Project kick-off: heavy-duty electric cylinder, 50 mm stroke

Our press and test-rig customers want to replace hydraulic cylinders on short, hard strokes. They want no oil in the building and force set from the control. We will offer a heavy-duty electric linear cylinder, driven by a servo motor, at about 200 a year. It sells in the middle of the market: cost matters, but not at the expense of life.

Duty
- 50 mm stroke; 50 kN continuous and 60 kN peak, push or pull; at least 30 mm/s at 50 kN.
- 1.5 million press strokes, each with 50 kN over its last 10 mm.
- It holds 50 kN with the power off.
- Lost motion at the rod is at most 0.05 mm. The rod must not turn, even if the load is free to.
- The machine guides the load, so side load is only the cylinder's own weight. Any mounting position.

Fit
- Machine face: ISO 15552 MF1 pattern for a 125 bore, with four 16 mm holes on 90 x 180 mm and a 110 H7 locating bore. Everything hangs from this face.
- Load: M45x3 internal thread with a locknut, needing 55 mm of male thread.
- At most 1,050 mm long overall when retracted. Nothing may lie more than 150 mm from the axis, mating plugs excepted.
- At most 80 kg with motor, for the customers' hoists.

Supply and surroundings
- The cabinet has a 380 V three-phase drive for a 2 kW servo motor, and 24 V inputs for two travel limits and a home signal.
- Indoor factory, 5 to 40 °C, dust and splashes, IP54.
- Greasing must not need the cylinder dismantled.

We have the usual machine shop: sawing, turning, milling, grinding, welding and assembly. Regional suppliers cast, forge, extrude, mould, cut sheet, harden and coat, and drive components come from catalogues.

---

**What the brief comes down to**

The rod gives 50 kN x 30 mm/s = 1.5 kW from a 2 kW motor, so the drive may lose only a quarter. The path from load to machine face must take 60 kN both ways. The nut's torque has to be held inside the cylinder, because the load may turn.

**Decisions**

1. **Screw: a 50 x 10 ball screw.** A trapezoidal screw at about 35% efficiency would need 1.5 / 0.35 = 4.3 kW. A roller screw would last longer but costs more than this market needs. The life target asks for a dynamic rating of 50 x 1.5^(1/3) = 57 kN, and I order 60 kN. Its life is (60/50)³ = 1.7 million loaded turns, one per press stroke. I specify 0.02 mm of axial play at most.

2. **Ratio 10 between motor and screw.** At 90% efficiency, 50 kN needs 50,000 x 0.010 / (2π x 0.9) = 88 N m. A direct motor of that torque is far larger than a 2 kW one. A single planetary stage of ratio 10 and 95% brings it to 9.3 N m, and the motor gives 9.55 N m at 2,000 rpm. That is 51 kN at 33 mm/s, before friction in the thrust bearings, seals and key. The drive caps the thrust at 60 kN, or 106 N m at the screw. The jaw coupling is rated 325 N m.

3. **A brake in the motor.** A ball screw runs back under load. Ignoring friction, 50 kN puts 50,000 x 0.010 / (2π x 10) = 8 N m on the motor, and the spring-applied brake holds 20 N m.

4. **Everything on one line.** A motor beside the barrel would shorten the cylinder. But a 130 mm motor beside a 134 mm body reaches at least 197 mm from the axis, against 150 allowed. In line, the cylinder is 948 mm long, which the brief permits.

5. **Steel tie rods round an aluminium barrel.** Bolting the ends into the barrel would put the push through aluminium threads. Instead, four M16 rods on a 110 mm square tie the front flange to the bearing housing. They lie in notches, inside the 134 mm outline. The peak adds at most 15 kN to each, or 15,000 / 157 = 96 MPa. Nuts tightened to 80 N m clamp about 25 kN each, 100 kN in all, so the joints stay shut. Barrel and coupling housing in steel would add about 9 kg.

6. **A front flange that bends little.** The mounting screws lie 35 mm outside the tie rods, so each half sees 30 kN x 35 mm = 1,050 N m. Beside the bush's bore, 60 mm of width by 40 mm of C45 remains, which gives about 66 MPa. The tie rod nuts are sunk, because this face lies on the machine.

7. **A preloaded bearing pair.** Two 31308 tapered roller bearings take the thrust both ways. With a 28.8° contact angle, 50 kN of thrust counts as about 0.73 x 50 = 36 kN. Bearings of this size are rated at over 70 kN, so the screw wears out first. A spacer ground to each pair sets the preload. A push ends on the bearing retainer, so twelve M8 screws at 34 N m hold it with about 250 kN.

8. **A round, hollow rod.** Flats or splines on the rod would stop it turning but spoil its seal. A bronze key strip inside the barrel does it instead, in a slot in the piston. At the peak it takes 106 / 0.055 = 1.9 kN, and the piston stays on it over the whole stroke. The rod is 80 mm across with a 56 mm bore, so the screw's tip runs inside it. Its weakest section, the rear thread relief of 69 over 56 mm, sees 60,000 / 1,276 = 47 MPa from the load, on top of about 56 MPa from tightening. The stud's relief sees 46 MPa.

9. **Ends of travel.** Five millimetres remain beyond each end of the stroke, then a polyurethane ring, then steel. Magnets in the piston trip three switches in the barrel's rear slots.

10. **Grease, air and cables.** At 5 mm of stroke, the piston's nipple lies under a plug in the barrel. Three outside nipples serve the thrust bearings, rod bush and key strip. A sintered breather lets the barrel breathe. The motor has one power and one encoder socket, and the switch leads end in M8 plugs clipped to the bearing housing.

**Making 200 a year**

- Barrel: own extrusion in 6063, bored and anodised. The die forms eight switch slots and four notches that would otherwise be milled full length.
- Front flange, bearing housing, coupling housing and motor adapter: cut from bar. Casting patterns and forging dies pay back slowly at this volume. Each piece's bores and locating faces are turned.
- Piston and rod: turned from thick C45 tube; the rod is ground and hard chromed.
- Rod end, tie rods and their nuts: tempered 42CrMo4 bar.
- Rod bush and key strip: phosphor bronze, against steel.
- Spacer, thrust washer and retainer: turned C45 with ground faces.
- Tip guide: turned acetal. Magnet cups: turned brass. Grease plug: turned stainless steel. Window cover: laser-cut aluminium.
- Bought: motor with brake and encoder, gearbox, coupling, ball screw, bearings, locknut, seals, guide tape, buffers, switches and fasteners.

**Putting it together**

1. Screw the rod into the piston and the rod end into the rod. Tighten both threads at once to 700 N m through the collar's slots, so no tool touches the chrome.
2. Fit the tip guide to the screw, bolt the piston to the nut and wind on the guide tape.
3. Pass the screw through the bearing housing with its seal and rear buffer in place. Add the gauged bearings, ground spacer, washer, locknut and retainer.
4. Fix the key strip in the barrel and slide the barrel over the piston.
5. Drive in the tie rods, pass the flange over collar and rod, and tighten the nuts.
6. Add the coupling's lower half, the coupling housing, the gearbox with the upper half, then adapter and motor. The coupling's screws are reached through the rear window, the motor clamp through the adapter's port.
7. Fit the window cover, switches and plugs; grease and run in.

**Check against the brief**

- Stroke 50 mm: met.
- 50 kN at 30 mm/s: not shown. 51 kN at 33 mm/s rests on assumed efficiencies and leaves out bearing, seal and key friction. That friction must be worked out before release, and the efficiencies are to be tested. If the thrust falls short, the motor must give more torque at 1,800 rpm, which still makes 30 mm/s.
- 60 kN peak: the structure holds, but 106 N m exceeds the gearbox's 95 N m rating. Its short-time rating must be confirmed and tested.
- 1.5 million press strokes: met by calculation for the ball screw, 1.7 million at L10, and for its bearings; the gearbox's life is to be tested.
- Holding 50 kN: met, 20 N m against 8.
- Lost motion 0.05 mm: to be tested. Nut and key play give about 0.023 mm before the gearbox's share.
- Rod held from turning: met, within about 0.1° of play.
- Any mounting position: met by calculation. Lying flat, 65 kg at less than 0.83 m from the face give under 530 N m, or 2.4 kN more on each upper tie rod: 17.4 kN at the peak, against 25 kN of clamp.
- Machine face and load thread: met, with 64 mm of thread.
- Length 1,050 mm: met, 948.
- 150 mm from the axis: met, 132 at the flange's corners.
- 80 kg: about 65 estimated, to be weighed.
- 380 V, 2 kW drive and three 24 V signals: met.
- Greasing without dismantling: met.
- No hydraulic oil, force set from the control: met in kind, as thrust follows motor torque at about 5.4 kN per N m; how far friction blurs it is to be tested.
- IP54 and 5 to 40 °C: to be tested.
- Middle price: not costed.

Two limits remain. The screw is sized for pressing: under a steady 50 kN it lasts only 1.7 million turns x 10 mm = 17 km, or about 140 hours at 33 mm/s. The brief wants 50 kN continuous but gives no hours, so this stays open: the buyer must say what the test rigs need, and more would take a larger screw. And the rod bush is no guide for the load, which needs its own.

design.py (build123d, millimetres) builds the pieces and their assembly, and ends with product, the parts list, where each made piece names the folder of its shop programs. Its other words: bodies: what moves as one, the first standing still; joins: how the copies of a body hold; joints: a tree, each at 0 in the pose drawn; couples: gears, screws, belts and cables; cables: drawn only; order: each copy with the way it comes from, and how far; show: about six seconds of the product at work; stands: false if it is held, hung or bolted down; mounted: what a wall, door or bench holds; in_place: wound, tied or threaded where it sits; carries: the load of its use; yearly: how many are made in a year; spec: the ratings, loads, sizes and flows of such a product; drives: what moves each axis; tools: tool points with their payload; unit: two parts of one bought reducer or screw. Part 1 of 3:

FILE: design.py
"""Heavy-duty electric cylinder, frame 125: 50 mm stroke, 50 kN, in-line servo motor and planetary gearbox."""

from math import acos, cos, hypot, pi, radians, sin, tan

from build123d import *


# ---------------------------------------------------------------- ratings
STROKE = 50  # 5 more lie between each end and its bumper
LEAD = 10
RATED_N, PEAK_N = 50000, 60000
MOTOR_RPM = 2000

# ---------------------------------------------------------------- common sizes
FINE_EDGE, EDGE, LEAD_IN, THREAD_START = 0.3, 0.5, 1, 1.5  # chamfers
FIT, SPIGOT_FIT, SLIP = 0.06, 0.08, 0.1  # play of a pilot, of a spigot over 100, and of a ring on its shaft
PITCH = {3: 0.5, 4: 0.7, 5: 0.8, 6: 1, 8: 1.25, 10: 1.5, 12: 1.75, 16: 2}
TAP_DRILL = {3: 2.5, 4: 3.3, 5: 4.2, 6: 5, 8: 6.8, 10: 8.5, 12: 10.2, 16: 14}
CLEARANCE = {4: 4.5, 5: 5.5, 6: 6.6, 8: 9, 10: 11, 16: 17}
HEAD = {4: (7, 3), 5: (8.5, 4), 6: (10, 5), 8: (13, 6), 10: (16, 8)}  # ISO 4762: head, socket
LOW_HEAD_H, LOW_HEAD_SOCKET = 5, 5  # DIN 7984 M8
DRILL_POINT, JIG_POINT = 140, 118
DOWEL_D, DOWEL_L, DOWEL_DEPTH = 5, 10, 5
DOWEL_SLIP, DOWEL_FREE = 5.05, 5.3  # holes that slide over a pressed dowel: where it locates, and where it only clocks beside a spigot
BOUGHT_PILOT, PILOT_SEAT = -0.02, 0.05  # a bought unit's pilot is h7 and its recess F7: the middle of each
BODY_W, CORNER = 134, 3

# ---------------------------------------------------------------- rod end and rod
STUD_D, STUD_PITCH, STUD_L = 45, 3, 70  # ISO metric fine thread M45x3
STUD_RELIEF_D, STUD_RELIEF_L, STUD_CHAMFER = 40.6, 6, 2
COLLAR_H, SPANNER_W, SPANNER_DEPTH, SPANNER_SLOTS = 20, 8, 4, 4
ROD_D, ROD_OUT = 80, 18
CHROME = 0.02  # within the rod's diameter
ROD_L, ROD_BORE = 163, 56
FINE_PITCH, RELIEF_L, RELIEF_DROP = 2, 4, 3  # both threads of the rod
END_PILOT_D, END_PILOT_L, END_THREAD, END_L = 62, 12, 60, 40
END_BORE, END_BORE_DEPTH = 25, 40  # lightening bore
ROD_THREAD, ROD_THREAD_L, ROD_SEAT = 72, 26, 6
END_LOCK, END_LOCK_L, END_LOCK_Z = 6, 8, 6.5  # set screw at the back of the rod

# ---------------------------------------------------------------- front flange
FLANGE_W, FLANGE_H, PILOT_D, PILOT_H = 150, 40, 110, 7
FLANGE_L = 220
MOUNT_X, MOUNT_Y, MOUNT_HOLE = 90, 180, 16  # ISO 15552 front flange MF1 for a 125 bore
SPIGOT_H = 8
ORING_D, ORING_CORD, ORING_ROOT, ORING_GROOVE, ORING_Z = 120, 2.5, 121, 3.4, 4
WIPER_D, WIPER_H, WIPER_L = 88, 4.5, 6
WIPER_GROOVE, WIPER_LIP, WIPER_MOUTH, ROD_HOLE = 5, 2, 84, 81
BUSH_D, BUSH_L, BUSH_PRESS, BUSH_PLAY = 90, 42, 0.1, 0.2  # pressing in closes the play to 0.11
BUSH_GROOVE_D, BUSH_FEED_D, BUSH_GROOVE_W, BUSH_HOLES = 82, 88, 4, 4  # grease grooves inside and outside, joined by cross holes
FLANGE_NIPPLE_SUNK = 4  # the bush's nipple lies below the flange's side
BUMPER_SEAT, FRONT_BUMPER_D, FRONT_BUMPER_BORE, BUMPER_H = 3, 102, 84, 6

# ---------------------------------------------------------------- barrel, tie rods and key strip
BARREL_L, BORE = 212, 125
EAR, EAR_CHAMFER, LEDGE, LEDGE_Y, DIE_RADIUS = 43.5, 4, 47, 51, 0.4
SLOT_X, SLOT_MOUTH = 30, 5.4  # T-slot for standard cylinder switches
SLOT_W, SLOT_LIP, SLOT_DEPTH = 7.2, 1.6, 6
ENTRY_W, ENTRY_L, ENTRY_DEPTH = 8, 44, 2  # the rear slots lose their lips here, to let the switches in
BARREL_DOWEL = (38.5, 58)
TIE_D, TIE_SQUARE = 16, 110
TIE_IN, TIE_THREAD_L = 26, 30
TIE_HEX, TIE_SOCKET, TIE_PILOT, TIE_PILOT_L = 8, 8, 8.2, 9  # the socket that drives a tie rod into the housing
TIE_NUT_D, TIE_NUT_L, TIE_NUT_HEX, TIE_NUT_SOCKET = 25, 30, 17, 9
TIE_NUT_PILOT, TIE_NUT_PILOT_L, TIE_SEAT_D, TIE_SEAT = 17.5, 10, 26, 31
KEY_SCREW, KEY_SCREWS, KEY_PITCH, KEY_FIRST = 6, 4, 50, 30
KEY_W, KEY_H, KEY_L, KEY_PLAY = 16, 14, 180, 0.1
KEY_SCREW_L, KEY_RELIEF = 16, 4  # the strip's threads start this deep, so that its screws stretch over 8.5
KEY_DOWELS, KEY_DOWEL_DEPTH = (-50, 50), 6  # two flush dowels, pressed into the strip, take the nut's torque
KEY_NIPPLE_HOLE, KEY_NIPPLE_SUNK, KEY_WAY, KEY_WAY_DEPTH = 9, 0.5, 2, 10  # a nipple below the barrel's face feeds both flanks
PLUG_D, PLUG_HEX = 16, 5
PLUG_H, PLUG_THREAD, PLUG_PITCH, PLUG_L, PLUG_SOCKET = 4.5, 8, 0.75, 4.3, 3  # its tip stays short of the bore even without its ring
PLUG_SEAL_BORE, PLUG_SEAL_D, PLUG_SEAL_T = 8.2, 11.5, 1
PLUG_RELIEF_D, PLUG_RELIEF_L, PLUG_PILOT = 6.9, 1, 5.1

# ---------------------------------------------------------------- piston
PISTON_D, PISTON_L, KEY_SLOT_X = 123.6, 111, 47
BAND_W, BAND_ROOT, BAND_GAP, BAND_EDGE, BAND_GROOVE = 14.8, 120, 18, 5, 15
ROD_LOCK, ROD_LOCK_L, ROD_LOCK_Z = 8, 12, 27
ROD_VENT, ROD_VENT_Z = 3, 33
MAGNET_D, MAGNET_H, MAGNET_Z, MAGNET_ANGLE = 10, 3, 45, 28
CUP_D, CUP_H, CUP_SEAT, GLUE_GAP = 14, 6, 55, 0.1
NIPPLE, NIPPLE_L, NIPPLE_POCKET, NIPPLE_SEAT, GREASE_WAY = 6, 6, 12, 57, 3
FEED_D, FEED_W = 78, 4  # a ring groove meets the nut's grease hole whichever way round the nut is bolted

# ---------------------------------------------------------------- ball screw
SCREW_D, BALL_D, BALL_CIRCLE, TRACK_L, NECK_D, NECK_L = 50, 6.35, 51.4, 168, 44, 7
BALL_GAP = 0.015  # between ball and track; the screw's maker grades the balls to the nut's axial play
TIP_D, TIP_L, CIRCLIP_ROOT, CIRCLIP_H, CIRCLIP_D = 25, 22, 23.9, 1.2, 30
GUIDE_L, GUIDE_SEAT, GUIDE_PLAY, GUIDE_VENT, GUIDE_VENT_CIRCLE, GUIDE_VENTS = 16, 16.3, 0.4, 4, 48, 3  # the vents open past the screw's end face
JOURNAL_D, LOCKNUT_PITCH, LOCKNUT_D, LOCKNUT_H, WASHER_D, WASHER_H = 40, 1.5, 58, 22, 52, 4
DRIVE_D, DRIVE_KEY = 32, (10, 8, 36)  # DIN 6885 key: width, height, length
KEYWAY = {8: 4, 10: 5}  # DIN 6885 depth in the shaft, by width
NUT_D, NUT_L, NUT_BORE, NUT_TURNS, NUT_BALLS = 75, 93, 52, 4, 18
NUT_FLANGE_D, NUT_FLANGE_H, NUT_FLATS = 110, 16, 85  # DIN 69051 form B
NUT_WIPER_D, NUT_WIPER_H, RETURN_L, RETURN_W, RETURN_FLOOR = 59, 6, 22, 11, 30
NUT_WIPER_PLAY, NUT_WIPER_HOLE_DEPTH = 0.15, 2.5  # the play lets the acetal grow when warm
WIPER_PIN_D, WIPER_PIN_L, WIPER_PIN_WALL, WIPER_PINS = 2, 10, 0.4, 2  # ISO 8752 spring pins through the nut's wall hold each wiper
NUT_CIRCLE, NUT_SCREW, NUT_ANGLES = 93, 10, (45, 75, 105, 135, 225, 255, 285, 315)

# ---------------------------------------------------------------- bearing housing
HOUSING_L = 90
STOP_D, STOP_H, REAR_BUMPER_D, REAR_BUMPER_BORE, REAR_BUMPER_SEAT = 75, 10, 72, 54, 2  # the rear bumper sits on a boss
SPIGOT_BORE, HEAD_ROOM = 112, 3  # a ring recess clears the nut screws' heads when that bumper is squeezed flat
SEAL_D, SEAL_H, SEAL_Z, SCREW_HOLE = 65, 8, 10, 53
THRUST_D, THRUST_T, CONE_H, RACE_H, CONTACT_ANGLE = 90, 25.25, 23, 17, 28.8  # ISO 355 bearing 31308
THRUST_T_PLUS, RACE_H_MINUS = 0.2, 0.12  # ISO 492, normal class: the bearing may be so much wider, and its cup narrower
RACE_MOUTH, ROLLER_ANGLE, ROLLER_L, ROLLERS = 85.5, 3.7, 16, 16
SHOULDER_D, SHOULDER_Z, CAGE_ROOM = 72, 23, 4
SPACER_D, SPACER_BORE, SPACER_GROOVE_D, SPACER_GROOVE_W, SPACER_HOLES = 89.8, 86, 88.5, 5, 4  # the bore is the least that a 31308's cage allows
RETAINER_D, RETAINER_H, RETAINER_SEAT, RETAINER_BORE, NOSE_D = 122, 18, 14, 60, 89.7
RETAINER_CIRCLE, RETAINER_SCREW, RETAINER_SCREWS = 106, 8, 12  # they clamp 250 kN, four times the peak thrust
BREATHER, BREATHER_PITCH, BREATHER_Z, AIR_WAY, AIR_WAY_Y = 10, 1, 12, 5, 48
HOUSING_DOWEL = (58, 40)
M8_D, M8_THREAD, M8_TAIL, M8_XS = 9.6, 8, 18, (-14, -38, 30)  # plugs of the out, home and in switches
CLIP_BORE, CLIP_T, CLIP_W, CLIP_REACH, CLIP_Z = 8, 1, 9.5, 10.5, 30

# ---------------------------------------------------------------- coupling and its housing
BELL_L = 130
BELL_BORE, BELL_SEAT, BELL_SQUARE, BELL_SCREW, BELL_CBORE, BELL_CBORE_H = 100, 13, 114, 8, 14, 12
WINDOW_W, WINDOW_L, WINDOW_R = 40, 100, 10  # a key reaches both hub screws through it
GLAND_OUT, GLAND_W, GLAND_DEPTH, GLAND_CORD = 4, 3, 1.5, 2  # O-ring groove round the window
COVER_W, COVER_L, COVER_T, COVER_R = 76, 120, 3, 6
COVER_SCREW, COVER_SCREW_X, COVER_SCREW_Z = 4, 31, 45
COVER_SCREW_L, COVER_RELIEF = 12, 2  # the housing's threads start this deep, so that the cover's screws stretch over 5
HUB_D, HUB_L, JAW_GAP, JAW_H, JAWS, SPIDER_H, SPIDER_BORE, SPIDER_RING = 80, 45, 24, 21, 4, 18, 38, 46
HUB_UP, HUB_SCREW, HUB_SCREW_X, HUB_SCREW_Z, HUB_SCREW_SEAT, SLIT = 8, 8, 28, 11, 10, 2

# ---------------------------------------------------------------- switches
SWITCH_L, SWITCH_SCREW, SWITCH_SCREW_Z = 28, 3, -10
SWITCH_OVER, HOME = 2, 5  # the limits trip 2 beyond the stroke, and home at 5
SWITCH_REACH = 16.5  # this far from the magnet its field along the slot is the 2.8 mT that trips a switch; each is set by sliding it
LEAD_ROOM = 14  # between a switch in its entry and the bearing housing, for the lead to bend out of the slot

# ---------------------------------------------------------------- planetary gearbox
GEAR_FLANGE_W, GEAR_FLANGE_D, GEAR_FLANGE_H, GEARBOX_D = 120, 160, 14, 115
OUTPUT_BAND, RING_BAND, INPUT_BAND = 27, 33, 44
SERVO_PILOT_D, SERVO_PILOT_H, FLANGE_SCREW, SHAFT_L = 110, 5, 8, 55
GEAR_CIRCLE, OUTPUT_D, OUTPUT_KEY = 130, 25, (8, 7, 40)  # 120 mm gearbox face
MODULE, SUN_TEETH, PLANET_TEETH, PLANETS, SHIFT, BACKLASH = 0.8, 12, 48, 3, 0.3, 0.08
GEAR_W, GEAR_Z, PIN_D, PLANET_BORE, NEEDLES = 22, 48, 12, 18, 13
CHEEK_D, CHEEK_H, POST_D, POST_CIRCLE, BAND_SPIGOT_D, BAND_SPIGOT_H = 82, 6, 11, 70, 92, 3
GEAR_BEARING, GEAR_SEAL_H, GEAR_RIB_D = (35, 62, 14), 7, 55  # bearing 6007
GEAR_BEARING_Z, GEAR_SEAL_Z = (4, 24, 84), (-4, 99)
GEAR_BOLT, GEAR_BOLT_L, GEAR_BOLT_CIRCLE, GEAR_BOLT_Z = 5, 80, 103, 111
SLEEVE_D, CLAMP_BORE, CLAMP_D, CLAMP_H, CLAMP_SCREW, INPUT_TOP = 24, 30, 58, 20, 6, 148

# ---------------------------------------------------------------- motor adapter
MOTOR_W, MOTOR_CORNER_D = 130, 165
ADAPTER_H, CONE_D, CONE_Z = 37, 125, 13
PORT, PORT_X, PORT_Z = 10, -21, 17
ADAPTER_BORE, ADAPTER_SPIGOT_D, ADAPTER_SPIGOT_H = 64, 80, 3
ADAPTER_CIRCLE, ADAPTER_SCREW, ADAPTER_CBORE, ADAPTER_SEAT = 96, 6, 11, 20
MOTOR_CIRCLE, MOTOR_SHAFT_D = 145, 22  # 130 mm servo motor face

# ---------------------------------------------------------------- servo motor
MOTOR_FLANGE_H, MOTOR_L, NOTCH, FRAME_D = 12, 162, 43, 131
GROOVE_W, GROOVE_FIRST, GROOVE_STEP, GROOVES, FIN_ROOT_D = 2.5, 17.5, 4.5, (6, 4), 126
MOTOR_BOLT, MOTOR_BOLT_AT, MOTOR_BOLT_L = 5, (-35, -58), 160
BOX_Z, BOX_TOP, BOX_X, BOX_STEP, LID_T = 64.5, 125, 98.5, 3.5, 2.5
POWER_Z, POWER_D, POWER_X = 98, 33, 118.5
CAP_D, CAP_H, CAP_BASE, CAP_BASE_H, CAP_RIB, CAP_RIB_W = 76, 44, (60, 82), 10, 43, 10
CAP_SCREW, CAP_SCREW_AT, CAP_LID = 4, (50, 70), 2
SIGNAL_BOX_W, SIGNAL_BOX_X, SIGNAL_Z, SIGNAL_D, SIGNAL_X = 38, 62, 25, 30, 84
CAP_BLEND, LID_NOTCH, SIGNAL_RING_D, SIGNAL_RING_Z = 2, (8, 1), 32, 12
BOX_W, CASE_WALL, LEAD_HOLE, LEAD_HOLE_Z = 50, 3, 16, 113
STATOR_D, STATOR_BORE, YOKE_D, STACK_Z, STACK_L, TEETH, TOOTH_W = 116, 66, 102, 34, 66, 12, 9
COIL_T, COIL_R, COIL_DEPTH = 4.5, 37, 12
ROTOR_D, POLE_T, POLES = 57, 3.8, 10
FRONT_BEARING, FRONT_BEARING_Z, REAR_BEARING, REAR_WALL_Z = (25, 52, 15), 5, (20, 47, 14), 144  # 6205 and 6204
BRAKE_D, BRAKE_Z, BRAKE_PLATE, BRAKE_DISC_D, BRAKE_HUB = 102, 120, 4, 84, 26
BRAKE_BORE, BRAKE_GAP, BRAKE_COIL_SUNK = 48, 0.15, 0.3  # the gap is the armature's travel; the coil lies below the pole faces
BRAKE_COIL, THERMISTOR, THERMISTOR_Z = (60, 84, 7.7), (6, 5, 2.5), 105.5
EARTH_Z, LUG_D, LUG_T, LUG_REACH, LUG_H, LOCK_WASHER_T = 78, 8, 0.8, 8, 9, 0.5
ENCODER_D, ENCODER_SHAFT, DISC_D, DISC_Z, BOARD_Z, BOARD_T = 54, 9, 40, 13, 20, 1.6

# ---------------------------------------------------------------- sizes that follow
RING_TEETH = SUN_TEETH + 2 * PLANET_TEETH
RATIO = 1 + RING_TEETH / SUN_TEETH
PLANET_R = MODULE * (SUN_TEETH + PLANET_TEETH) / 2
RING_BAND_Z = GEAR_FLANGE_H + OUTPUT_BAND
INPUT_BAND_Z = RING_BAND_Z + RING_BAND
GEARBOX_L = INPUT_BAND_Z + INPUT_BAND
SPACER_H = 2 * (THRUST_T - RACE_H)
SPACER_MOST = SPACER_H + 2 * (THRUST_T_PLUS + RACE_H_MINUS)  # the widest gap between a pair's cups
THRUST_Z = SHOULDER_Z + THRUST_T  # middle of the bearing pair, in its housing
NOSE_H = HOUSING_L - RETAINER_SEAT - THRUST_Z - THRUST_T
BUSH_Z = FLANGE_H + SPIGOT_H - BUMPER_SEAT - BUSH_L
BUSH_GROOVE_Z = BUSH_L / 2
FLANGE_NIPPLE_X, FLANGE_NIPPLE_Z = FLANGE_W / 2 - FLANGE_NIPPLE_SUNK, BUSH_Z + BUSH_GROOVE_Z
TIE_START = TIE_SEAT - TIE_NUT_L + TIE_NUT_PILOT_L + 1
TIE_L = FLANGE_H - TIE_START + BARREL_L + TIE_IN
KEY_Z = KEY_FIRST + KEY_PITCH * (KEY_SCREWS - 1) / 2
GLAND = (WINDOW_W + 2 * GLAND_OUT, WINDOW_L + 2 * GLAND_OUT, WINDOW_R + GLAND_OUT)  # its middle line: width, length, radius
CLIP_R = CLIP_BORE / 2 + CLIP_T
NUT_WIPER_R = (NUT_WIPER_D - NUT_WIPER_PLAY) / 2

# Heights in the product, with the rod retracted.
Z_TIP = 0
Z_ROD = Z_TIP + STUD_L + COLLAR_H
Z_FLANGE = Z_ROD + ROD_OUT + PILOT_H
Z_BARREL = Z_FLANGE + FLANGE_H
Z_HOUSING = Z_BARREL + BARREL_L
Z_BELL = Z_HOUSING + HOUSING_L
Z_GEARBOX = Z_BELL + BELL_L
Z_ADAPTER = Z_GEARBOX + GEARBOX_L
Z_MOTOR = Z_ADAPTER + ADAPTER_H
Z_CAP = Z_MOTOR + MOTOR_L
Z_PISTON = Z_ROD + ROD_L - ROD_THREAD_L - ROD_SEAT
Z_NUT = Z_PISTON + PISTON_L
Z_SCREW = Z_HOUSING - NECK_L - TRACK_L
Z_THRUST = Z_HOUSING + THRUST_Z
Z_RETAINER = Z_BELL - RETAINER_SEAT
Z_HUB = Z_BELL + HUB_UP
Z_HUB_TOP = Z_HUB + 2 * HUB_L + JAW_GAP
Z_PLUG = Z_BARREL + BARREL_L / 2
Z_COVER = Z_BELL + BELL_L / 2
Z_CLIP = Z_HOUSING + CLIP_Z
NIPPLE_Z = Z_PLUG + HOME - Z_PISTON  # under the plug at home; it feeds the nut between its front wiper and its first turn of balls
FIRST_BALL_Z = (Z_SCREW - Z_NUT) % LEAD - (NUT_TURNS + 1) * LEAD  # in the nut


# ---------------------------------------------------------------- hole patterns
def corners(x, y):
    return [(x / 2, y / 2), (-x / 2, y / 2), (-x / 2, -y / 2), (x / 2, -y / 2)]


def on_circle(d, angles):
    return [(d / 2 * cos(radians(a)), d / 2 * sin(radians(a))) for a in angles]


def around(count, start=0):
    return [start + 360 * k / count for k in range(count)]


TIE_HOLES = corners(TIE_SQUARE, TIE_SQUARE)
MOUNT_HOLES = corners(MOUNT_X, MOUNT_Y)
BELL_HOLES = corners(BELL_SQUARE, BELL_SQUARE)
COVER_HOLES = [(side * COVER_SCREW_X, row * COVER_SCREW_Z) for side in (1, -1) for row in (1, 0, -1)]
CAP_HOLES = corners(*CAP_SCREW_AT)
NUT_HOLES = on_circle(NUT_CIRCLE, NUT_ANGLES)
RETAINER_HOLES = on_circle(RETAINER_CIRCLE, around(RETAINER_SCREWS, 180 / RETAINER_SCREWS))
GUIDE_HOLES = on_circle(GUIDE_VENT_CIRCLE, around(GUIDE_VENTS))
GEAR_HOLES = on_circle(GEAR_CIRCLE, around(4, 45))
GEAR_BOLT_HOLES = on_circle(GEAR_BOLT_CIRCLE, around(4, 45))
ADAPTER_HOLES = on_circle(ADAPTER_CIRCLE, around(4))
MOTOR_HOLES = on_circle(MOTOR_CIRCLE, around(4, 45))
MOTOR_BOLT_HOLES = [tuple(Vector(MOTOR_BOLT_AT).rotate(Axis.Z, a))[:2] for a in around(4)]
PLANET_PINS = on_circle(2 * PLANET_R, around(PLANETS))
KEY_HOLES = [KEY_FIRST + KEY_PITCH * k for k in range(KEY_SCREWS)]
MAGNET_ANGLES = (90 - MAGNET_ANGLE, 90 + MAGNET_ANGLE)
CLIP_SCREW_XS = [x + CLIP_REACH for x in M8_XS]
BAND_ZS = (BAND_EDGE + BAND_GROOVE / 2, PISTON_L - BAND_EDGE - BAND_GROOVE / 2)
RETURNS = [(a, FIRST_BALL_Z + (k + 0.5) * LEAD) for k, a in enumerate(around(NUT_TURNS, 45))]  # angle and height, one for each turn of balls
NUT_WIPER_ZS = (NUT_FLANGE_H - NUT_L + NUT_WIPER_H / 2, NUT_FLANGE_H - NUT_WIPER_H / 2)  # their middles, in the nut
WIPER_PIN_HOLES = [(a, z) for z in NUT_WIPER_ZS for a in around(WIPER_PINS)]  # angle and height
# out, home and in: the slot, and the height over the magnets
SWITCHES = [(-SLOT_X, -STROKE - SWITCH_OVER - SWITCH_REACH), (-SLOT_X, SWITCH_REACH - HOME), (SLOT_X, SWITCH_REACH + SWITCH_OVER)]

# Depth of each blind thread.
TIE_TAP, BELL_TAP, RETAINER_TAP, NUT_TAP, FLANGE_TAP, COVER_TAP, PORT_TAP, FITTING_TAP = 28, 15, 19, 21, 20, 12, 14, 8


# ---------------------------------------------------------------- sketches and features
def broken(points):
    """The corners (diameter, z) of a turned outline; a third number chamfers that corner."""
    out = []
    for k, (d, z, *size) in enumerate(points):
        for other in (points[k - 1], points[(k + 1) % len(points)]) if size else ():
            share = size[0] / hypot((other[0] - d) / 2, other[1] - z)
            out.append((d + (other[0] - d) * share, z + (other[1] - z) * share))
        if not size:
            out.append((d, z))
    return out


def half_section(*points):
    """The sketch that is revolved about Z, from corners (diameter, z)."""
    with BuildSketch(Plane.XZ) as sketch:
        with BuildLine():
            Polyline([(d / 2, z) for d, z in broken(points)], close=True)
        make_face()
    return sketch.sketch


def ring_section(bore, outside, z0, z1, edge=0):
    """A plain ring's half section, with all four edges chamfered by edge."""
    size = (edge,) if edge else ()
    return half_section((bore, z0, *size), (outside, z0, *size), (outside, z1, *size), (bore, z1, *size))


def chamfered_block(width, depth):
    with BuildSketch() as sketch:
        Rectangle(width, depth)
        chamfer(sketch.vertices(), CORNER)
    return sketch.sketch


def servo_square(width, corner_d, z=0):
    """A square flange whose corners are turned off."""
    with BuildSketch(Plane.XY.offset(z)) as sketch:
        Rectangle(width, width)
        Circle(corner_d / 2, mode=Mode.INTERSECT)
    return sketch.sketch


def hexagon(flats, z=0):
    with BuildSketch(Plane.XY.offset(z)) as sketch:
        RegularPolygon(flats / 2, 6, major_radius=False)
    return sketch.sketch


def top(z):
    return Plane.XY.offset(z)


def under(z):
    """A face that looks down, with x and y as seen from above but for the sign of y."""
    return Plane((0, 0, z), x_dir=(1, 0, 0), z_dir=(0, 0, -1))


def radial(angle, r, z):
    """A face that looks outward at that angle; its y runs along Z."""
    c, s = cos(radians(angle)), sin(radians(angle))
    return Plane((r * c, r * s, z), x_dir=(-s, c, 0), z_dir=(c, s, 0))


def point_of(d, angle=DRILL_POINT):
    """Height of a drill's point."""
    return d / 2 / tan(radians(angle / 2))


def drill_depth(size, depth):
    """A blind tapped hole is drilled three pitches deeper than its thread."""
    return depth + 3 * PITCH[size]


def cut_holes(face, places, section):
    """Cuts a hole of that half section into the face at each place."""
    with BuildPart(mode=Mode.PRIVATE) as tool:
        revolve(section, Axis.Z)
    with Locations(face), Locations(*places):
        add(tool.part, mode=Mode.SUBTRACT)


def plain_holes(face, places, d, depth):
    cut_holes(face, places, half_section((0, 0), (d, 0), (d, -depth), (0, -depth)))


def drilled_holes(face, places, d, depth, angle=DRILL_POINT):
    cut_holes(face, places, half_section((0, 0), (d, 0), (d, -depth), (0, -depth - point_of(d, angle))))


def tapped_holes(face, places, size, depth):
    core, deep = TAP_DRILL[size], drill_depth(size, depth)
    cut_holes(face, places, half_section((0, 0), (size, 0), (size, -depth), (core, -depth), (core, -deep), (0, -deep - point_of(core))))


def dowel_hole(face, place):
    drilled_holes(face, [place], DOWEL_D, DOWEL_DEPTH + 1)


def free_dowel_hole(face, place):
    """The loose side of a clocking dowel, with its lead-in."""
    deep = DOWEL_DEPTH + 1
    cut_holes(face, [place], half_section((0, 0), (DOWEL_FREE + 2 * EDGE, 0), (DOWEL_FREE, -EDGE), (DOWEL_FREE, -deep), (0, -deep - point_of(DOWEL_FREE))))


def flipped(place):
    return place[0], -place[1]


HERE = [(0, 0)]

# ---------------------------------------------------------------- turned outlines: corners (diameter, z), from the bottom up
ROD_END_OUTSIDE = [
    (STUD_D, -COLLAR_H - STUD_L, STUD_CHAMFER), (STUD_D, -COLLAR_H - STUD_RELIEF_L), (STUD_RELIEF_D, -COLLAR_H - STUD_RELIEF_L),
    (STUD_RELIEF_D, -COLLAR_H), (ROD_D, -COLLAR_H, EDGE), (ROD_D, 0, EDGE), (END_PILOT_D - FIT, 0),
    (END_PILOT_D - FIT, END_PILOT_L - 1, EDGE), (END_THREAD - RELIEF_DROP, END_PILOT_L - 1),
    (END_THREAD - RELIEF_DROP, END_PILOT_L - 1 + RELIEF_L), (END_THREAD, END_PILOT_L - 1 + RELIEF_L), (END_THREAD, END_L, THREAD_START)]
ROD_OUTSIDE = [
    (ROD_D, 0, EDGE), (ROD_D, ROD_L - ROD_THREAD_L, EDGE), (ROD_THREAD - RELIEF_DROP, ROD_L - ROD_THREAD_L),
    (ROD_THREAD - RELIEF_DROP, ROD_L - ROD_THREAD_L + RELIEF_L), (ROD_THREAD, ROD_L - ROD_THREAD_L + RELIEF_L), (ROD_THREAD, ROD_L, THREAD_START)]
ROD_INSIDE = [
    (END_PILOT_D, 0, LEAD_IN), (END_PILOT_D, END_PILOT_L), (END_THREAD, END_PILOT_L + 1), (END_THREAD, END_L + 2), (END_THREAD + 1, END_L + 2),
    (END_THREAD + 1, END_L + 2 + RELIEF_L), (ROD_BORE, END_L + 2 + RELIEF_L), (ROD_BORE, ROD_L, LEAD_IN)]
PISTON_OUTSIDE = [(PISTON_D, 0, LEAD_IN), (PISTON_D, PISTON_L, LEAD_IN)]
PISTON_INSIDE = [
    (ROD_D + FIT, 0, LEAD_IN), (ROD_D + FIT, ROD_SEAT), (ROD_THREAD, ROD_SEAT), (ROD_THREAD, ROD_SEAT + ROD_THREAD_L - 1),
    (NUT_D, ROD_SEAT + ROD_THREAD_L - 1), (NUT_D, PISTON_L, LEAD_IN)]
FLANGE_PILOT = [(PILOT_D - SPIGOT_FIT, -PILOT_H, EDGE), (PILOT_D - SPIGOT_FIT, 0)]  # for the machine's 110 H7 bore
FLANGE_SPIGOT = [(BORE - SPIGOT_FIT, FLANGE_H), (BORE - SPIGOT_FIT, FLANGE_H + SPIGOT_H, LEAD_IN)]
FLANGE_INSIDE = [
    (WIPER_MOUTH, -PILOT_H, EDGE), (WIPER_MOUTH, -PILOT_H + WIPER_LIP + WIPER_GROOVE), (ROD_HOLE, -PILOT_H + WIPER_LIP + WIPER_GROOVE),
    (ROD_HOLE, BUSH_Z), (BUSH_D, BUSH_Z), (BUSH_D, BUSH_Z + BUSH_L, LEAD_IN), (FRONT_BUMPER_D, BUSH_Z + BUSH_L),
    (FRONT_BUMPER_D, FLANGE_H + SPIGOT_H, EDGE)]
HOUSING_SPIGOT = [(STOP_D, -STOP_H, FINE_EDGE), (STOP_D, -SPIGOT_H), (BORE - SPIGOT_FIT, -SPIGOT_H, LEAD_IN), (BORE - SPIGOT_FIT, 0)]
HOUSING_INSIDE = [
    (REAR_BUMPER_D, -STOP_H, FINE_EDGE), (REAR_BUMPER_D, REAR_BUMPER_SEAT - STOP_H), (SCREW_HOLE, REAR_BUMPER_SEAT - STOP_H),
    (SCREW_HOLE, SEAL_Z), (SEAL_D, SEAL_Z), (SEAL_D, SEAL_Z + SEAL_H + 1, LEAD_IN), (SHOULDER_D, SEAL_Z + SEAL_H + 1), (SHOULDER_D, SHOULDER_Z),
    (THRUST_D, SHOULDER_Z), (THRUST_D, HOUSING_L - RETAINER_SEAT, LEAD_IN), (RETAINER_D, HOUSING_L - RETAINER_SEAT), (RETAINER_D, HOUSING_L, EDGE)]
RETAINER_OUTSIDE = [(NOSE_D, -NOSE_H, LEAD_IN), (NOSE_D, 0), (RETAINER_D - SPIGOT_FIT, 0, LEAD_IN), (RETAINER_D - SPIGOT_FIT, RETAINER_H, EDGE)]
RETAINER_INSIDE = [(SHOULDER_D, -NOSE_H, EDGE), (SHOULDER_D, CAGE_ROOM - NOSE_H), (RETAINER_BORE, CAGE_ROOM - NOSE_H), (RETAINER_BORE, RETAINER_H, EDGE)]
BELL_INSIDE = [
    (RETAINER_D, 0, EDGE), (RETAINER_D, BELL_SEAT), (BELL_BORE, BELL_SEAT), (BELL_BORE, BELL_L - SERVO_PILOT_H - 1),
    (SERVO_PILOT_D + PILOT_SEAT, BELL_L - SERVO_PILOT_H - 1), (SERVO_PILOT_D + PILOT_SEAT, BELL_L, EDGE)]
ADAPTER_OUTSIDE = [(CONE_D, 0), (MOTOR_CORNER_D, CONE_Z), (MOTOR_CORNER_D, ADAPTER_H)]
ADAPTER_INSIDE = [
    (ADAPTER_SPIGOT_D + PILOT_SEAT, 0, EDGE), (ADAPTER_SPIGOT_D + PILOT_SEAT, ADAPTER_SPIGOT_H + 1), (ADAPTER_BORE, ADAPTER_SPIGOT_H + 1),
    (ADAPTER_BORE, ADAPTER_H - SERVO_PILOT_H - 1), (SERVO_PILOT_D + PILOT_SEAT, ADAPTER_H - SERVO_PILOT_H - 1), (SERVO_PILOT_D + PILOT_SEAT, ADAPTER_H, EDGE)]
PLUG_OUTSIDE = [
    (PLUG_THREAD, -PLUG_L, 0.4), (PLUG_THREAD, -PLUG_RELIEF_L), (PLUG_RELIEF_D, -PLUG_RELIEF_L), (PLUG_RELIEF_D, 0), (PLUG_D, 0), (PLUG_D, PLUG_H, FINE_EDGE)]
TIE_NUT_OUTSIDE = [(TIE_NUT_D, 0, EDGE), (TIE_NUT_D, TIE_NUT_L, LEAD_IN)]
CUP_OUTSIDE = [(CUP_D - GLUE_GAP, 0), (CUP_D - GLUE_GAP, CUP_H, FINE_EDGE)]


def barrel_outline():
    """The extrusion's outside: a face with two switch slots, then the notch for a tie rod, four times round."""
    face, lip, floor = BODY_W / 2, BODY_W / 2 - SLOT_LIP, BODY_W / 2 - SLOT_DEPTH
    slot = [(-SLOT_MOUTH / 2, face), (-SLOT_MOUTH / 2, lip), (-SLOT_W / 2, lip), (-SLOT_W / 2, floor)]
    slot += [(-x, y) for x, y in reversed(slot)]
    eighth = [(SLOT_X + x, y) for x, y in slot] + [(EAR - EAR_CHAMFER, face), (EAR, face - EAR_CHAMFER), (EAR, LEDGE_Y), (LEDGE, LEDGE_Y)]
    quarter = eighth + [(y, x) for x, y in reversed(eighth)]
    outline = []
    for _ in range(4):
        outline += quarter
        quarter = [(y, -x) for x, y in quarter]
    return outline[::-1]


# ================================================================ made pieces
def make_front_flange():
    spigot_top = FLANGE_H + SPIGOT_H
    with BuildPart() as part:
        extrude(chamfered_block(FLANGE_W, FLANGE_L), FLANGE_H)
        revolve(half_section((0, -PILOT_H), *FLANGE_PILOT, (0, 0)), Axis.Z)
        revolve(half_section((0, FLANGE_H), *FLANGE_SPIGOT, (0, spigot_top)), Axis.Z)
        revolve(half_section((0, -PILOT_H - 1), (PILOT_D, -PILOT_H - 1), (PILOT_D, -PILOT_H), *FLANGE_INSIDE, (BORE, spigot_top), (BORE, spigot_top + 1), (0, spigot_top + 1)), Axis.Z, mode=Mode.SUBTRACT)
        revolve(ring_section(ROD_HOLE, WIPER_D, -PILOT_H + WIPER_LIP, -PILOT_H + WIPER_LIP + WIPER_GROOVE), Axis.Z, mode=Mode.SUBTRACT)
        revolve(ring_section(ORING_ROOT, BORE, FLANGE_H + ORING_Z - ORING_GROOVE / 2, FLANGE_H + ORING_Z + ORING_GROOVE / 2), Axis.Z, mode=Mode.SUBTRACT)
        with Locations(under(0)), Locations(*TIE_HOLES):
            CounterBoreHole(CLEARANCE[TIE_D] / 2, TIE_SEAT_D / 2, TIE_SEAT, FLANGE_H)
        with Locations(*MOUNT_HOLES):
            Hole(MOUNT_HOLE / 2)
        dowel_hole(top(FLANGE_H), BARREL_DOWEL)
        # grease way to the rod bush
        seat = radial(0, FLANGE_NIPPLE_X, FLANGE_NIPPLE_Z)
        plain_holes(radial(0, FLANGE_W / 2, FLANGE_NIPPLE_Z), HERE, NIPPLE_POCKET, FLANGE_NIPPLE_SUNK)
        tapped_holes(seat, HERE, NIPPLE, FITTING_TAP)
        plain_holes(seat, HERE, GREASE_WAY, FLANGE_NIPPLE_X - ROD_D / 2)
    return part.part


def make_rod_bush():
    """Its outer groove takes grease from the flange's nipple however the bush is turned."""
    low, high = BUSH_GROOVE_Z - BUSH_GROOVE_W / 2, BUSH_GROOVE_Z + BUSH_GROOVE_W / 2
    with BuildPart() as part:
        revolve(ring_section(ROD_D + BUSH_PLAY, BUSH_D + BUSH_PRESS, 0, BUSH_L, LEAD_IN), Axis.Z)
        revolve(ring_section(ROD_D, BUSH_GROOVE_D, low, high), Axis.Z, mode=Mode.SUBTRACT)
        revolve(ring_section(BUSH_FEED_D, BUSH_D + 1, low, high), Axis.Z, mode=Mode.SUBTRACT)
        for angle in around(BUSH_HOLES):
            plain_holes(radial(angle, BUSH_D / 2, BUSH_GROOVE_Z), HERE, GREASE_WAY, BUSH_D - ROD_D)
    return part.part


def make_barrel():
    with BuildPart() as part:
        with BuildSketch() as profile:
            Polygon(*barrel_outline(), align=None)
            fillet(profile.vertices(), DIE_RADIUS)
            Circle(BORE / 2, mode=Mode.SUBTRACT)
        extrude(amount=BARREL_L)
        chamfer(part.edges().filter_by(GeomType.CIRCLE).filter_by(lambda e: e.radius > BORE / 2 - 1), LEAD_IN)
        plain_holes(radial(0, BODY_W / 2, 0), [(0, z) for z in KEY_HOLES], CLEARANCE[KEY_SCREW], KEY_H)
        plain_holes(radial(-90, BODY_W / 2, BARREL_L / 2), HERE, PLUG_THREAD, KEY_H)
        plain_holes(radial(0, BODY_W / 2, KEY_Z), [(0, z) for z in KEY_DOWELS], DOWEL_SLIP, KEY_H)
        plain_holes(radial(0, BODY_W / 2, KEY_Z), HERE, KEY_NIPPLE_HOLE, KEY_H)
        with BuildSketch(radial(90, BODY_W / 2, BARREL_L)), GridLocations(2 * SLOT_X, 0, 2, 1):
            SlotCenterToCenter(2 * ENTRY_L, ENTRY_W, rotation=90)
        extrude(amount=-ENTRY_DEPTH, mode=Mode.SUBTRACT)
        free_dowel_hole(top(BARREL_L), BARREL_DOWEL)
        free_dowel_hole(under(0), flipped(BARREL_DOWEL))
    return part.part


def make_key_strip():
    """Its back has the radius of the bore; z = 0 is the middle of its length."""
    with BuildPart() as part:
        with BuildSketch():
            with Locations((-KEY_H / 2, 0)):
                Rectangle(KEY_H, KEY_W)
            with Locations((-BORE / 2, 0)):
                Circle(BORE / 2, mode=Mode.INTERSECT)
        extrude(amount=KEY_L / 2, both=True)
        chamfer(part.edges().filter_by(Axis.X), LEAD_IN)
        with Locations(Plane.YZ), GridLocations(0, KEY_PITCH, 1, KEY_SCREWS):
            Hole(KEY_SCREW / 2)
        drilled_holes(radial(0, 0, -KEY_Z), [(0, z) for z in KEY_HOLES], CLEARANCE[KEY_SCREW], KEY_RELIEF)
        drilled_holes(radial(0, 0, 0), [(0, z) for z in KEY_DOWELS], DOWEL_D, KEY_DOWEL_DEPTH + 1)
        # grease way to both flanks, where the piston's slot covers them over the whole stroke
        plain_holes(radial(0, 0, 0), HERE, KEY_NIPPLE_HOLE, KEY_NIPPLE_SUNK)
        tapped_holes(radial(0, -KEY_NIPPLE_SUNK, 0), HERE, NIPPLE, FITTING_TAP)
        plain_holes(radial(90, KEY_W / 2, 0), [(KEY_WAY_DEPTH, 0)], KEY_WAY, KEY_W)
    return part.part


def make_grease_plug():
    with BuildPart() as part:
        revolve(half_section((0, -PLUG_L), *PLUG_OUTSIDE, (0, PLUG_H)), Axis.Z)
        drilled_holes(top(PLUG_H), HERE, PLUG_PILOT, PLUG_SOCKET + 0.5)
        extrude(hexagon(PLUG_HEX, PLUG_H), -PLUG_SOCKET, mode=Mode.SUBTRACT)
    return part.part


def make_tie_rod():
    with BuildPart() as part:
        Cylinder(TIE_D / 2, TIE_L, align=(Align.CENTER, Align.CENTER, Align.MIN))
        chamfer(part.edges().filter_by(GeomType.CIRCLE), THREAD_START)
        drilled_holes(under(0), HERE, TIE_PILOT, TIE_PILOT_L)
        extrude(hexagon(TIE_HEX), TIE_SOCKET, mode=Mode.SUBTRACT)
    return part.part


def make_tie_rod_nut():
    """A round sleeve nut with a hexagon socket; z = 0 is the face that bears."""
    with BuildPart() as part:
        revolve(half_section((TIE_D, 0), *TIE_NUT_OUTSIDE, (TIE_D, TIE_NUT_L)), Axis.Z)
        drilled_holes(top(TIE_NUT_L), HERE, TIE_NUT_PILOT, TIE_NUT_PILOT_L)
        extrude(hexagon(TIE_NUT_HEX, TIE_NUT_L), -TIE_NUT_SOCKET, mode=Mode.SUBTRACT)
    return part.part


def make_bearing_housing():
    back = BODY_W / 2
    with BuildPart() as part:
        extrude(chamfered_block(BODY_W, BODY_W), HOUSING_L)
        revolve(half_section((0, -STOP_H), *HOUSING_SPIGOT, (0, 0)), Axis.Z)
        revolve(ring_section(STOP_D, SPIGOT_BORE, -SPIGOT_H, HEAD_ROOM), Axis.Z, mode=Mode.SUBTRACT)
        revolve(half_section((0, -STOP_H - 1), (BORE, -STOP_H - 1), (BORE, -STOP_H), *HOUSING_INSIDE, (BODY_W, HOUSING_L), (BODY_W, HOUSING_L + 1), (0, HOUSING_L + 1)), Axis.Z, mode=Mode.SUBTRACT)
        revolve(ring_section(ORING_ROOT, BORE, -ORING_Z - ORING_GROOVE / 2, -ORING_Z + ORING_GROOVE / 2), Axis.Z, mode=Mode.SUBTRACT)
        tapped_holes(under(0), TIE_HOLES, TIE_D, TIE_TAP)
        tapped_holes(top(HOUSING_L), BELL_HOLES, BELL_SCREW, BELL_TAP)
        tapped_holes(top(HOUSING_L - RETAINER_SEAT), RETAINER_HOLES, RETAINER_SCREW, RETAINER_TAP)
        dowel_hole(under(0), flipped(BARREL_DOWEL))
        dowel_hole(top(HOUSING_L), HOUSING_DOWEL)
        tapped_holes(radial(90, back, CLIP_Z), [(-x, 0) for x in CLIP_SCREW_XS], COVER_SCREW, COVER_TAP)
        # grease way to the thrust bearings
        tapped_holes(radial(90, back, THRUST_Z), HERE, NIPPLE, FITTING_TAP)
        plain_holes(radial(90, back, THRUST_Z), HERE, GREASE_WAY, back - SHOULDER_D / 2)
        # air way from the barrel to the breather
        plain_holes(radial(90, back, BREATHER_Z), HERE, BREATHER, FITTING_TAP)
        drilled_holes(radial(90, back, BREATHER_Z), HERE, BREATHER - BREATHER_PITCH, back - AIR_WAY_Y + AIR_WAY / 2 + 1)
        plain_holes(under(0), [(0, -AIR_WAY_Y)], AIR_WAY, BREATHER_Z)
    return part.part


def make_cup_spacer():
    """Ground 0.02 under the measured gap between its pair's cups (SPACER_H to SPACER_MOST), which preloads them; drawn for nominal bearings, with z = 0 its middle."""
    with BuildPart() as part:
        revolve(ring_section(SPACER_BORE, SPACER_D, -SPACER_H / 2, SPACER_H / 2, FINE_EDGE), Axis.Z)
        revolve(ring_section(SPACER_GROOVE_D, THRUST_D, -SPACER_GROOVE_W / 2, SPACER_GROOVE_W / 2), Axis.Z, mode=Mode.SUBTRACT)
        for angle in around(SPACER_HOLES):
            plain_holes(radial(angle, THRUST_D / 2, 0), HERE, GREASE_WAY, THRUST_D - SPACER_BORE)
    return part.part


def make_thrust_washer():
    with BuildPart() as part:
        revolve(ring_section(JOURNAL_D + SLIP, WASHER_D, 0, WASHER_H, EDGE), Axis.Z)
    return part.part


def make_bearing_retainer():
    """Its nose is ground to the measured bearing stack, to nip the cups by 0.03 as its flange seats."""
    with BuildPart() as part:
        revolve(half_section(*RETAINER_OUTSIDE, *reversed(RETAINER_INSIDE)), Axis.Z)
        with Locations(*RETAINER_HOLES):
            Hole(CLEARANCE[RETAINER_SCREW] / 2)
    return part.part


def make_coupling_housing():
    back = radial(90, BODY_W / 2, BELL_L / 2)
    with BuildPart() as part:
        extrude(chamfered_block(BODY_W, BODY_W), BELL_L)
        revolve(half_section((0, -1), (BODY_W, -1), (BODY_W, 0), *BELL_INSIDE, (BODY_W, BELL_L), (BODY_W, BELL_L + 1), (0, BELL_L + 1)), Axis.Z, mode=Mode.SUBTRACT)
        with Locations(top(BELL_L)), Locations(*BELL_HOLES):
            CounterBoreHole(CLEARANCE[BELL_SCREW] / 2, BELL_CBORE / 2, BELL_CBORE_H, BELL_L)
        tapped_holes(top(BELL_L), GEAR_HOLES, FLANGE_SCREW, FLANGE_TAP)
        free_dowel_hole(under(0), flipped(HOUSING_DOWEL))
        with BuildSketch(back):
            RectangleRounded(WINDOW_W, WINDOW_L, WINDOW_R)
        extrude(amount=-BODY_W / 2, mode=Mode.SUBTRACT)
        with BuildSketch(back):
            RectangleRounded(GLAND[0] + GLAND_W, GLAND[1] + GLAND_W, GLAND[2] + GLAND_W / 2)
            RectangleRounded(GLAND[0] - GLAND_W, GLAND[1] - GLAND_W, GLAND[2] - GLAND_W / 2, mode=Mode.SUBTRACT)
        extrude(amount=-GLAND_DEPTH, mode=Mode.SUBTRACT)
        tapped_holes(back, COVER_HOLES, COVER_SCREW, COVER_TAP)
        drilled_holes(back, COVER_HOLES, CLEARANCE[COVER_SCREW], COVER_RELIEF)
    return part.part


def make_window_cover():
    with BuildPart() as part:
        with BuildSketch():
            RectangleRounded(COVER_W, COVER_L, COVER_R)
            with Locations(*COVER_HOLES):
                Circle(CLEARANCE[COVER_SCREW] / 2, mode=Mode.SUBTRACT)
        extrude(amount=COVER_T)
    return part.part


def make_motor_adapter():
    recess = ADAPTER_H - SERVO_PILOT_H - 1
    with BuildPart() as part:
        revolve(half_section(*ADAPTER_OUTSIDE, *reversed(ADAPTER_INSIDE)), Axis.Z)
        Box(MOTOR_W, MOTOR_W, 3 * ADAPTER_H, mode=Mode.INTERSECT)
        with Locations(top(recess)), Locations(*ADAPTER_HOLES):
            CounterBoreHole(CLEARANCE[ADAPTER_SCREW] / 2, ADAPTER_CBORE / 2, recess - ADAPTER_SEAT, recess)
        tapped_holes(top(ADAPTER_H), MOTOR_HOLES, FLANGE_SCREW, FLANGE_TAP)
        cut_holes(radial(-90, MOTOR_W / 2, PORT_Z), [(PORT_X, 0)], half_section((0, 0), (PORT + 2 * EDGE, 0), (PORT, -EDGE), (PORT, -PORT_TAP), (0, -PORT_TAP)))
        plain_holes(radial(-90, MOTOR_W / 2, PORT_Z), [(PORT_X, 0)], TAP_DRILL[PORT], MOTOR_W / 2)
    return part.part

def make_piston():
    skin = PISTON_D / 2
    with BuildPart() as part:
        revolve(half_section(*PISTON_OUTSIDE, *reversed(PISTON_INSIDE)), Axis.Z)
        for z in BAND_ZS:
            revolve(ring_section(BAND_ROOT, BORE, z - BAND_GROOVE / 2, z + BAND_GROOVE / 2), Axis.Z, mode=Mode.SUBTRACT)
        with Locations((KEY_SLOT_X, 0, 0)):
            Box(KEY_W, KEY_W + KEY_PLAY, PISTON_L, align=(Align.MIN, Align.CENTER, Align.MIN), mode=Mode.SUBTRACT)
        tapped_holes(top(PISTON_L), NUT_HOLES, NUT_SCREW, NUT_TAP)
        # the hollow rod breathes into the key slot
        plain_holes(radial(0, KEY_SLOT_X, ROD_VENT_Z), HERE, ROD_VENT, KEY_SLOT_X - ROD_BORE / 2)
        # set screw on the rod's thread
        plain_holes(radial(180, skin, ROD_LOCK_Z), HERE, ROD_LOCK, skin - ROD_BORE / 2)
        # grease nipple in its pocket, open to the ring groove round the nut
        revolve(ring_section(ROD_BORE, FEED_D, NIPPLE_Z - FEED_W / 2, NIPPLE_Z + FEED_W / 2), Axis.Z, mode=Mode.SUBTRACT)
        plain_holes(radial(-90, skin, NIPPLE_Z), HERE, NIPPLE_POCKET, skin - NIPPLE_SEAT)
        tapped_holes(radial(-90, NIPPLE_SEAT, NIPPLE_Z), HERE, NIPPLE, FITTING_TAP)
        plain_holes(radial(-90, NIPPLE_SEAT, NIPPLE_Z), HERE, GREASE_WAY, NIPPLE_SEAT - ROD_BORE / 2)
        for angle in MAGNET_ANGLES:
            drilled_holes(radial(angle, skin, MAGNET_Z), HERE, CUP_D, skin - CUP_SEAT, JIG_POINT)
    return part.part


def make_magnet_cup():
    pocket = MAGNET_D + GLUE_GAP
    with BuildPart() as part:
        revolve(half_section((0, 0), *CUP_OUTSIDE, (pocket, CUP_H), (pocket, CUP_H - MAGNET_H), (0, CUP_H - MAGNET_H)), Axis.Z)
    return part.part


def make_rod():
    with BuildPart() as part:
        revolve(half_section(*ROD_OUTSIDE, *reversed(ROD_INSIDE)), Axis.Z)
        plain_holes(radial(90, ROD_D / 2, END_LOCK_Z), HERE, END_LOCK, (ROD_D - ROD_BORE) / 2)
    return part.part


def make_rod_end():
    """z = 0 is the shoulder that meets the rod. The slots tighten both of the rod's threads at once, and hold it against the load's locknut."""
    with BuildPart() as part:
        revolve(half_section((0, -COLLAR_H - STUD_L), *ROD_END_OUTSIDE, (0, END_L)), Axis.Z)
        drilled_holes(top(END_L), HERE, END_BORE, END_BORE_DEPTH)
        with Locations((0, 0, -COLLAR_H / 2)), PolarLocations(ROD_D / 2, SPANNER_SLOTS):
            Box(2 * SPANNER_DEPTH, SPANNER_W, COLLAR_H, mode=Mode.SUBTRACT)
    return part.part


def make_tip_guide():
    with BuildPart() as part:
        revolve(ring_section(TIP_D + SLIP, ROD_BORE - GUIDE_PLAY, 0, GUIDE_L, LEAD_IN), Axis.Z)
        with Locations(*GUIDE_HOLES):
            Hole(GUIDE_VENT / 2)
    return part.part


# ================================================================ standard parts
def make_cap_screw(size, length, low=False):
    """ISO 4762, or DIN 7984 with a low head."""
    head_d = HEAD[size][0]
    head_h, socket = (LOW_HEAD_H, LOW_HEAD_SOCKET) if low else (size, HEAD[size][1])
    with BuildPart() as part:
        revolve(half_section((0, -length), (size, -length, min(0.12 * size, 0.6)), (size, 0), (head_d, 0), (head_d, head_h, size / 10), (0, head_h)), Axis.Z)
        extrude(hexagon(socket, head_h), -0.55 * head_h, mode=Mode.SUBTRACT)
    return part.part


def make_set_screw(size, length):
    with BuildPart() as part:
        revolve(half_section((0, -length), (size, -length, min(0.12 * size, 0.6)), (size, 0), (0, 0)), Axis.Z)
        extrude(hexagon(size / 2), -0.39 * length, mode=Mode.SUBTRACT)
    return part.part


def make_dowel():
    with BuildPart() as part:
        revolve(half_section((0, 0), (DOWEL_D, 0, EDGE), (DOWEL_D, DOWEL_L, EDGE), (0, DOWEL_L)), Axis.Z)
    return part.part


def make_key(width, height, length):
    """DIN 6885 form A, along Z, with its middle on the origin."""
    with BuildPart() as part:
        with BuildSketch(Plane.YZ):
            SlotOverall(length, width, rotation=90)
        extrude(amount=height / 2, both=True)
    return part.part


def make_o_ring():
    with BuildPart() as part:
        Torus((ORING_D + ORING_CORD) / 2, ORING_CORD / 2)
    return part.part


def make_cover_seal():
    with BuildSketch() as line:
        RectangleRounded(*GLAND)
    with BuildPart() as part:
        with BuildSketch(Plane.XZ), Locations((GLAND[0] / 2, 0)):
            Circle(GLAND_CORD / 2)
        sweep(path=line.wire())
    return part.part


def make_ring(bore, outside, height, edge=0):
    with BuildPart() as part:
        revolve(ring_section(bore, outside, 0, height, edge), Axis.Z)
    return part.part


def make_lip_seal(shaft, outside, height):
    """DIN 3760: a cup whose lip is drawn 0.2 into the shaft."""
    with BuildPart() as part:
        revolve(half_section((shaft + 1, 0), (outside, 0, EDGE), (outside, height), (outside - 3, height), (outside - 3, 2), (shaft + 4, 2),
                             (shaft + 4, height - 1), (shaft + 1, height - 1), (shaft - 0.4, height - 2), (shaft + 1, 2)), Axis.Z)
    return part.part


def make_wiper():
    with BuildPart() as part:
        revolve(half_section((ROD_D - 0.4, WIPER_H - WIPER_L), (ROD_D + 1.5, WIPER_H - WIPER_L), (WIPER_MOUTH - 0.5, 0), (WIPER_D, 0), (WIPER_D, WIPER_H),
                             (ROD_HOLE, WIPER_H), (ROD_HOLE, 0)), Axis.Z)
    return part.part


def make_wear_band():
    """Guide tape, cut short of the key strip."""
    with BuildPart() as part:
        revolve(ring_section(BAND_ROOT, BORE - 0.06, -BAND_W / 2, BAND_W / 2), Axis.Z)
        with Locations((BORE / 2, 0, 0)):
            Box(KEY_W, BAND_GAP, BAND_W, mode=Mode.SUBTRACT)
    return part.part


def make_magnet():
    with BuildPart() as part:
        revolve(half_section((0, 0), (MAGNET_D, 0, 0.2), (MAGNET_D, MAGNET_H, 0.2), (0, MAGNET_H)), Axis.Z)
    return part.part


def make_grease_nipple():
    """DIN 3405 A, M6x1: a funnel for a needle nozzle."""
    with BuildPart() as part:
        extrude(hexagon(7), 3)
        revolve(half_section((0, -NIPPLE_L), (NIPPLE, -NIPPLE_L, EDGE), (NIPPLE, 0), (0, 0)), Axis.Z)
        cut_holes(top(3), HERE, half_section((0, 0), (6, 0), (2, -1.5), (0, -1.5)))
        plain_holes(under(-NIPPLE_L), HERE, GREASE_WAY, NIPPLE_L)
    return part.part


def make_breather():
    with BuildPart() as part:
        extrude(hexagon(13), 4)
        revolve(half_section((0, -6), (BREATHER, -6, EDGE), (BREATHER, 0), (11, 0), (11, 6), (7, 9), (0, 9)), Axis.Z)
        plain_holes(under(-6), HERE, 6, 11)
    return part.part


def make_circlip():
    """DIN 471."""
    with BuildPart() as part:
        with BuildSketch():
            with Locations((-0.6, 0)):
                Circle(CIRCLIP_D / 2)
            with Locations((CIRCLIP_D / 2 - 1, 0)):
                RectangleRounded(4.4, 12, 2)
                Rectangle(10, 2, mode=Mode.SUBTRACT)
                with GridLocations(0, 7, 1, 2):
                    Circle(1, mode=Mode.SUBTRACT)
            Circle(CIRCLIP_ROOT / 2, mode=Mode.SUBTRACT)
        extrude(amount=CIRCLIP_H)
    return part.part


def make_locknut():
    with BuildPart() as part:
        revolve(half_section((JOURNAL_D, 0), (WASHER_D, 0), (LOCKNUT_D, 2), (LOCKNUT_D, LOCKNUT_H, EDGE), (JOURNAL_D, LOCKNUT_H)), Axis.Z)
        with PolarLocations(LOCKNUT_D / 2, 4):
            Box(5, 6, 2 * LOCKNUT_H, mode=Mode.SUBTRACT)
        # sockets of the three locking screws
        with BuildSketch(top(LOCKNUT_H)), PolarLocations((JOURNAL_D + LOCKNUT_D) / 4, 3, 15):
            RegularPolygon(1.5, 6, major_radius=False)
        extrude(amount=-3, mode=Mode.SUBTRACT)
    return part.part


def make_switch():
    """Magnetic switch for a T-slot; z = 0 is the barrel's face, y runs along the slot."""
    with BuildPart() as part:
        Box(SLOT_MOUTH - 0.4, SWITCH_L, SLOT_LIP, align=(Align.CENTER, Align.CENTER, Align.MAX))
        with Locations((0, 0, -SLOT_LIP)):
            Box(SLOT_W - 0.4, SWITCH_L, SLOT_DEPTH - SLOT_LIP - 0.4, align=(Align.CENTER, Align.CENTER, Align.MAX))
        chamfer(part.edges().filter_by(Axis.Y).filter_by(lambda e: abs(e.center().X) > SLOT_MOUTH / 2), FINE_EDGE)
        with Locations((0, SWITCH_SCREW_Z)):
            Hole(SWITCH_SCREW / 2)
    return part.part


def make_switch_plug():
    """Moulded M8 plug with three pins; z = 0 is the middle of its waist."""
    waist = CLIP_W / 2 + 0.25
    floor = waist + 7
    with BuildPart() as part:
        revolve(half_section((0, -M8_TAIL), (5, -M8_TAIL), (M8_D, -waist - 3), (M8_D, -waist), (CLIP_BORE, -waist), (CLIP_BORE, waist), (M8_D, waist),
                             (M8_D, waist + 5), (M8_THREAD, waist + 5), (M8_THREAD, floor + 7, EDGE), (6.2, floor + 7), (6.2, floor), (0, floor)), Axis.Z)
        with BuildSketch(top(floor)), Locations(*on_circle(3.4, (0, 90, 180))):
            Circle(0.5)
        extrude(amount=6)
    return part.part


def make_plug_clip():
    """P-clip about Z, whose doubled tab points to +X."""
    with BuildPart() as part:
        with BuildSketch():
            Circle(CLIP_R)
            with Locations((0, -CLIP_R)):
                Rectangle(CLIP_REACH + CLIP_W / 2, 2 * CLIP_T, align=Align.MIN)
            Circle(CLIP_BORE / 2, mode=Mode.SUBTRACT)
        extrude(amount=CLIP_W / 2, both=True)
        plain_holes(radial(-90, CLIP_R, 0), [(CLIP_REACH, 0)], CLEARANCE[COVER_SCREW], 2 * CLIP_T)
    return part.part
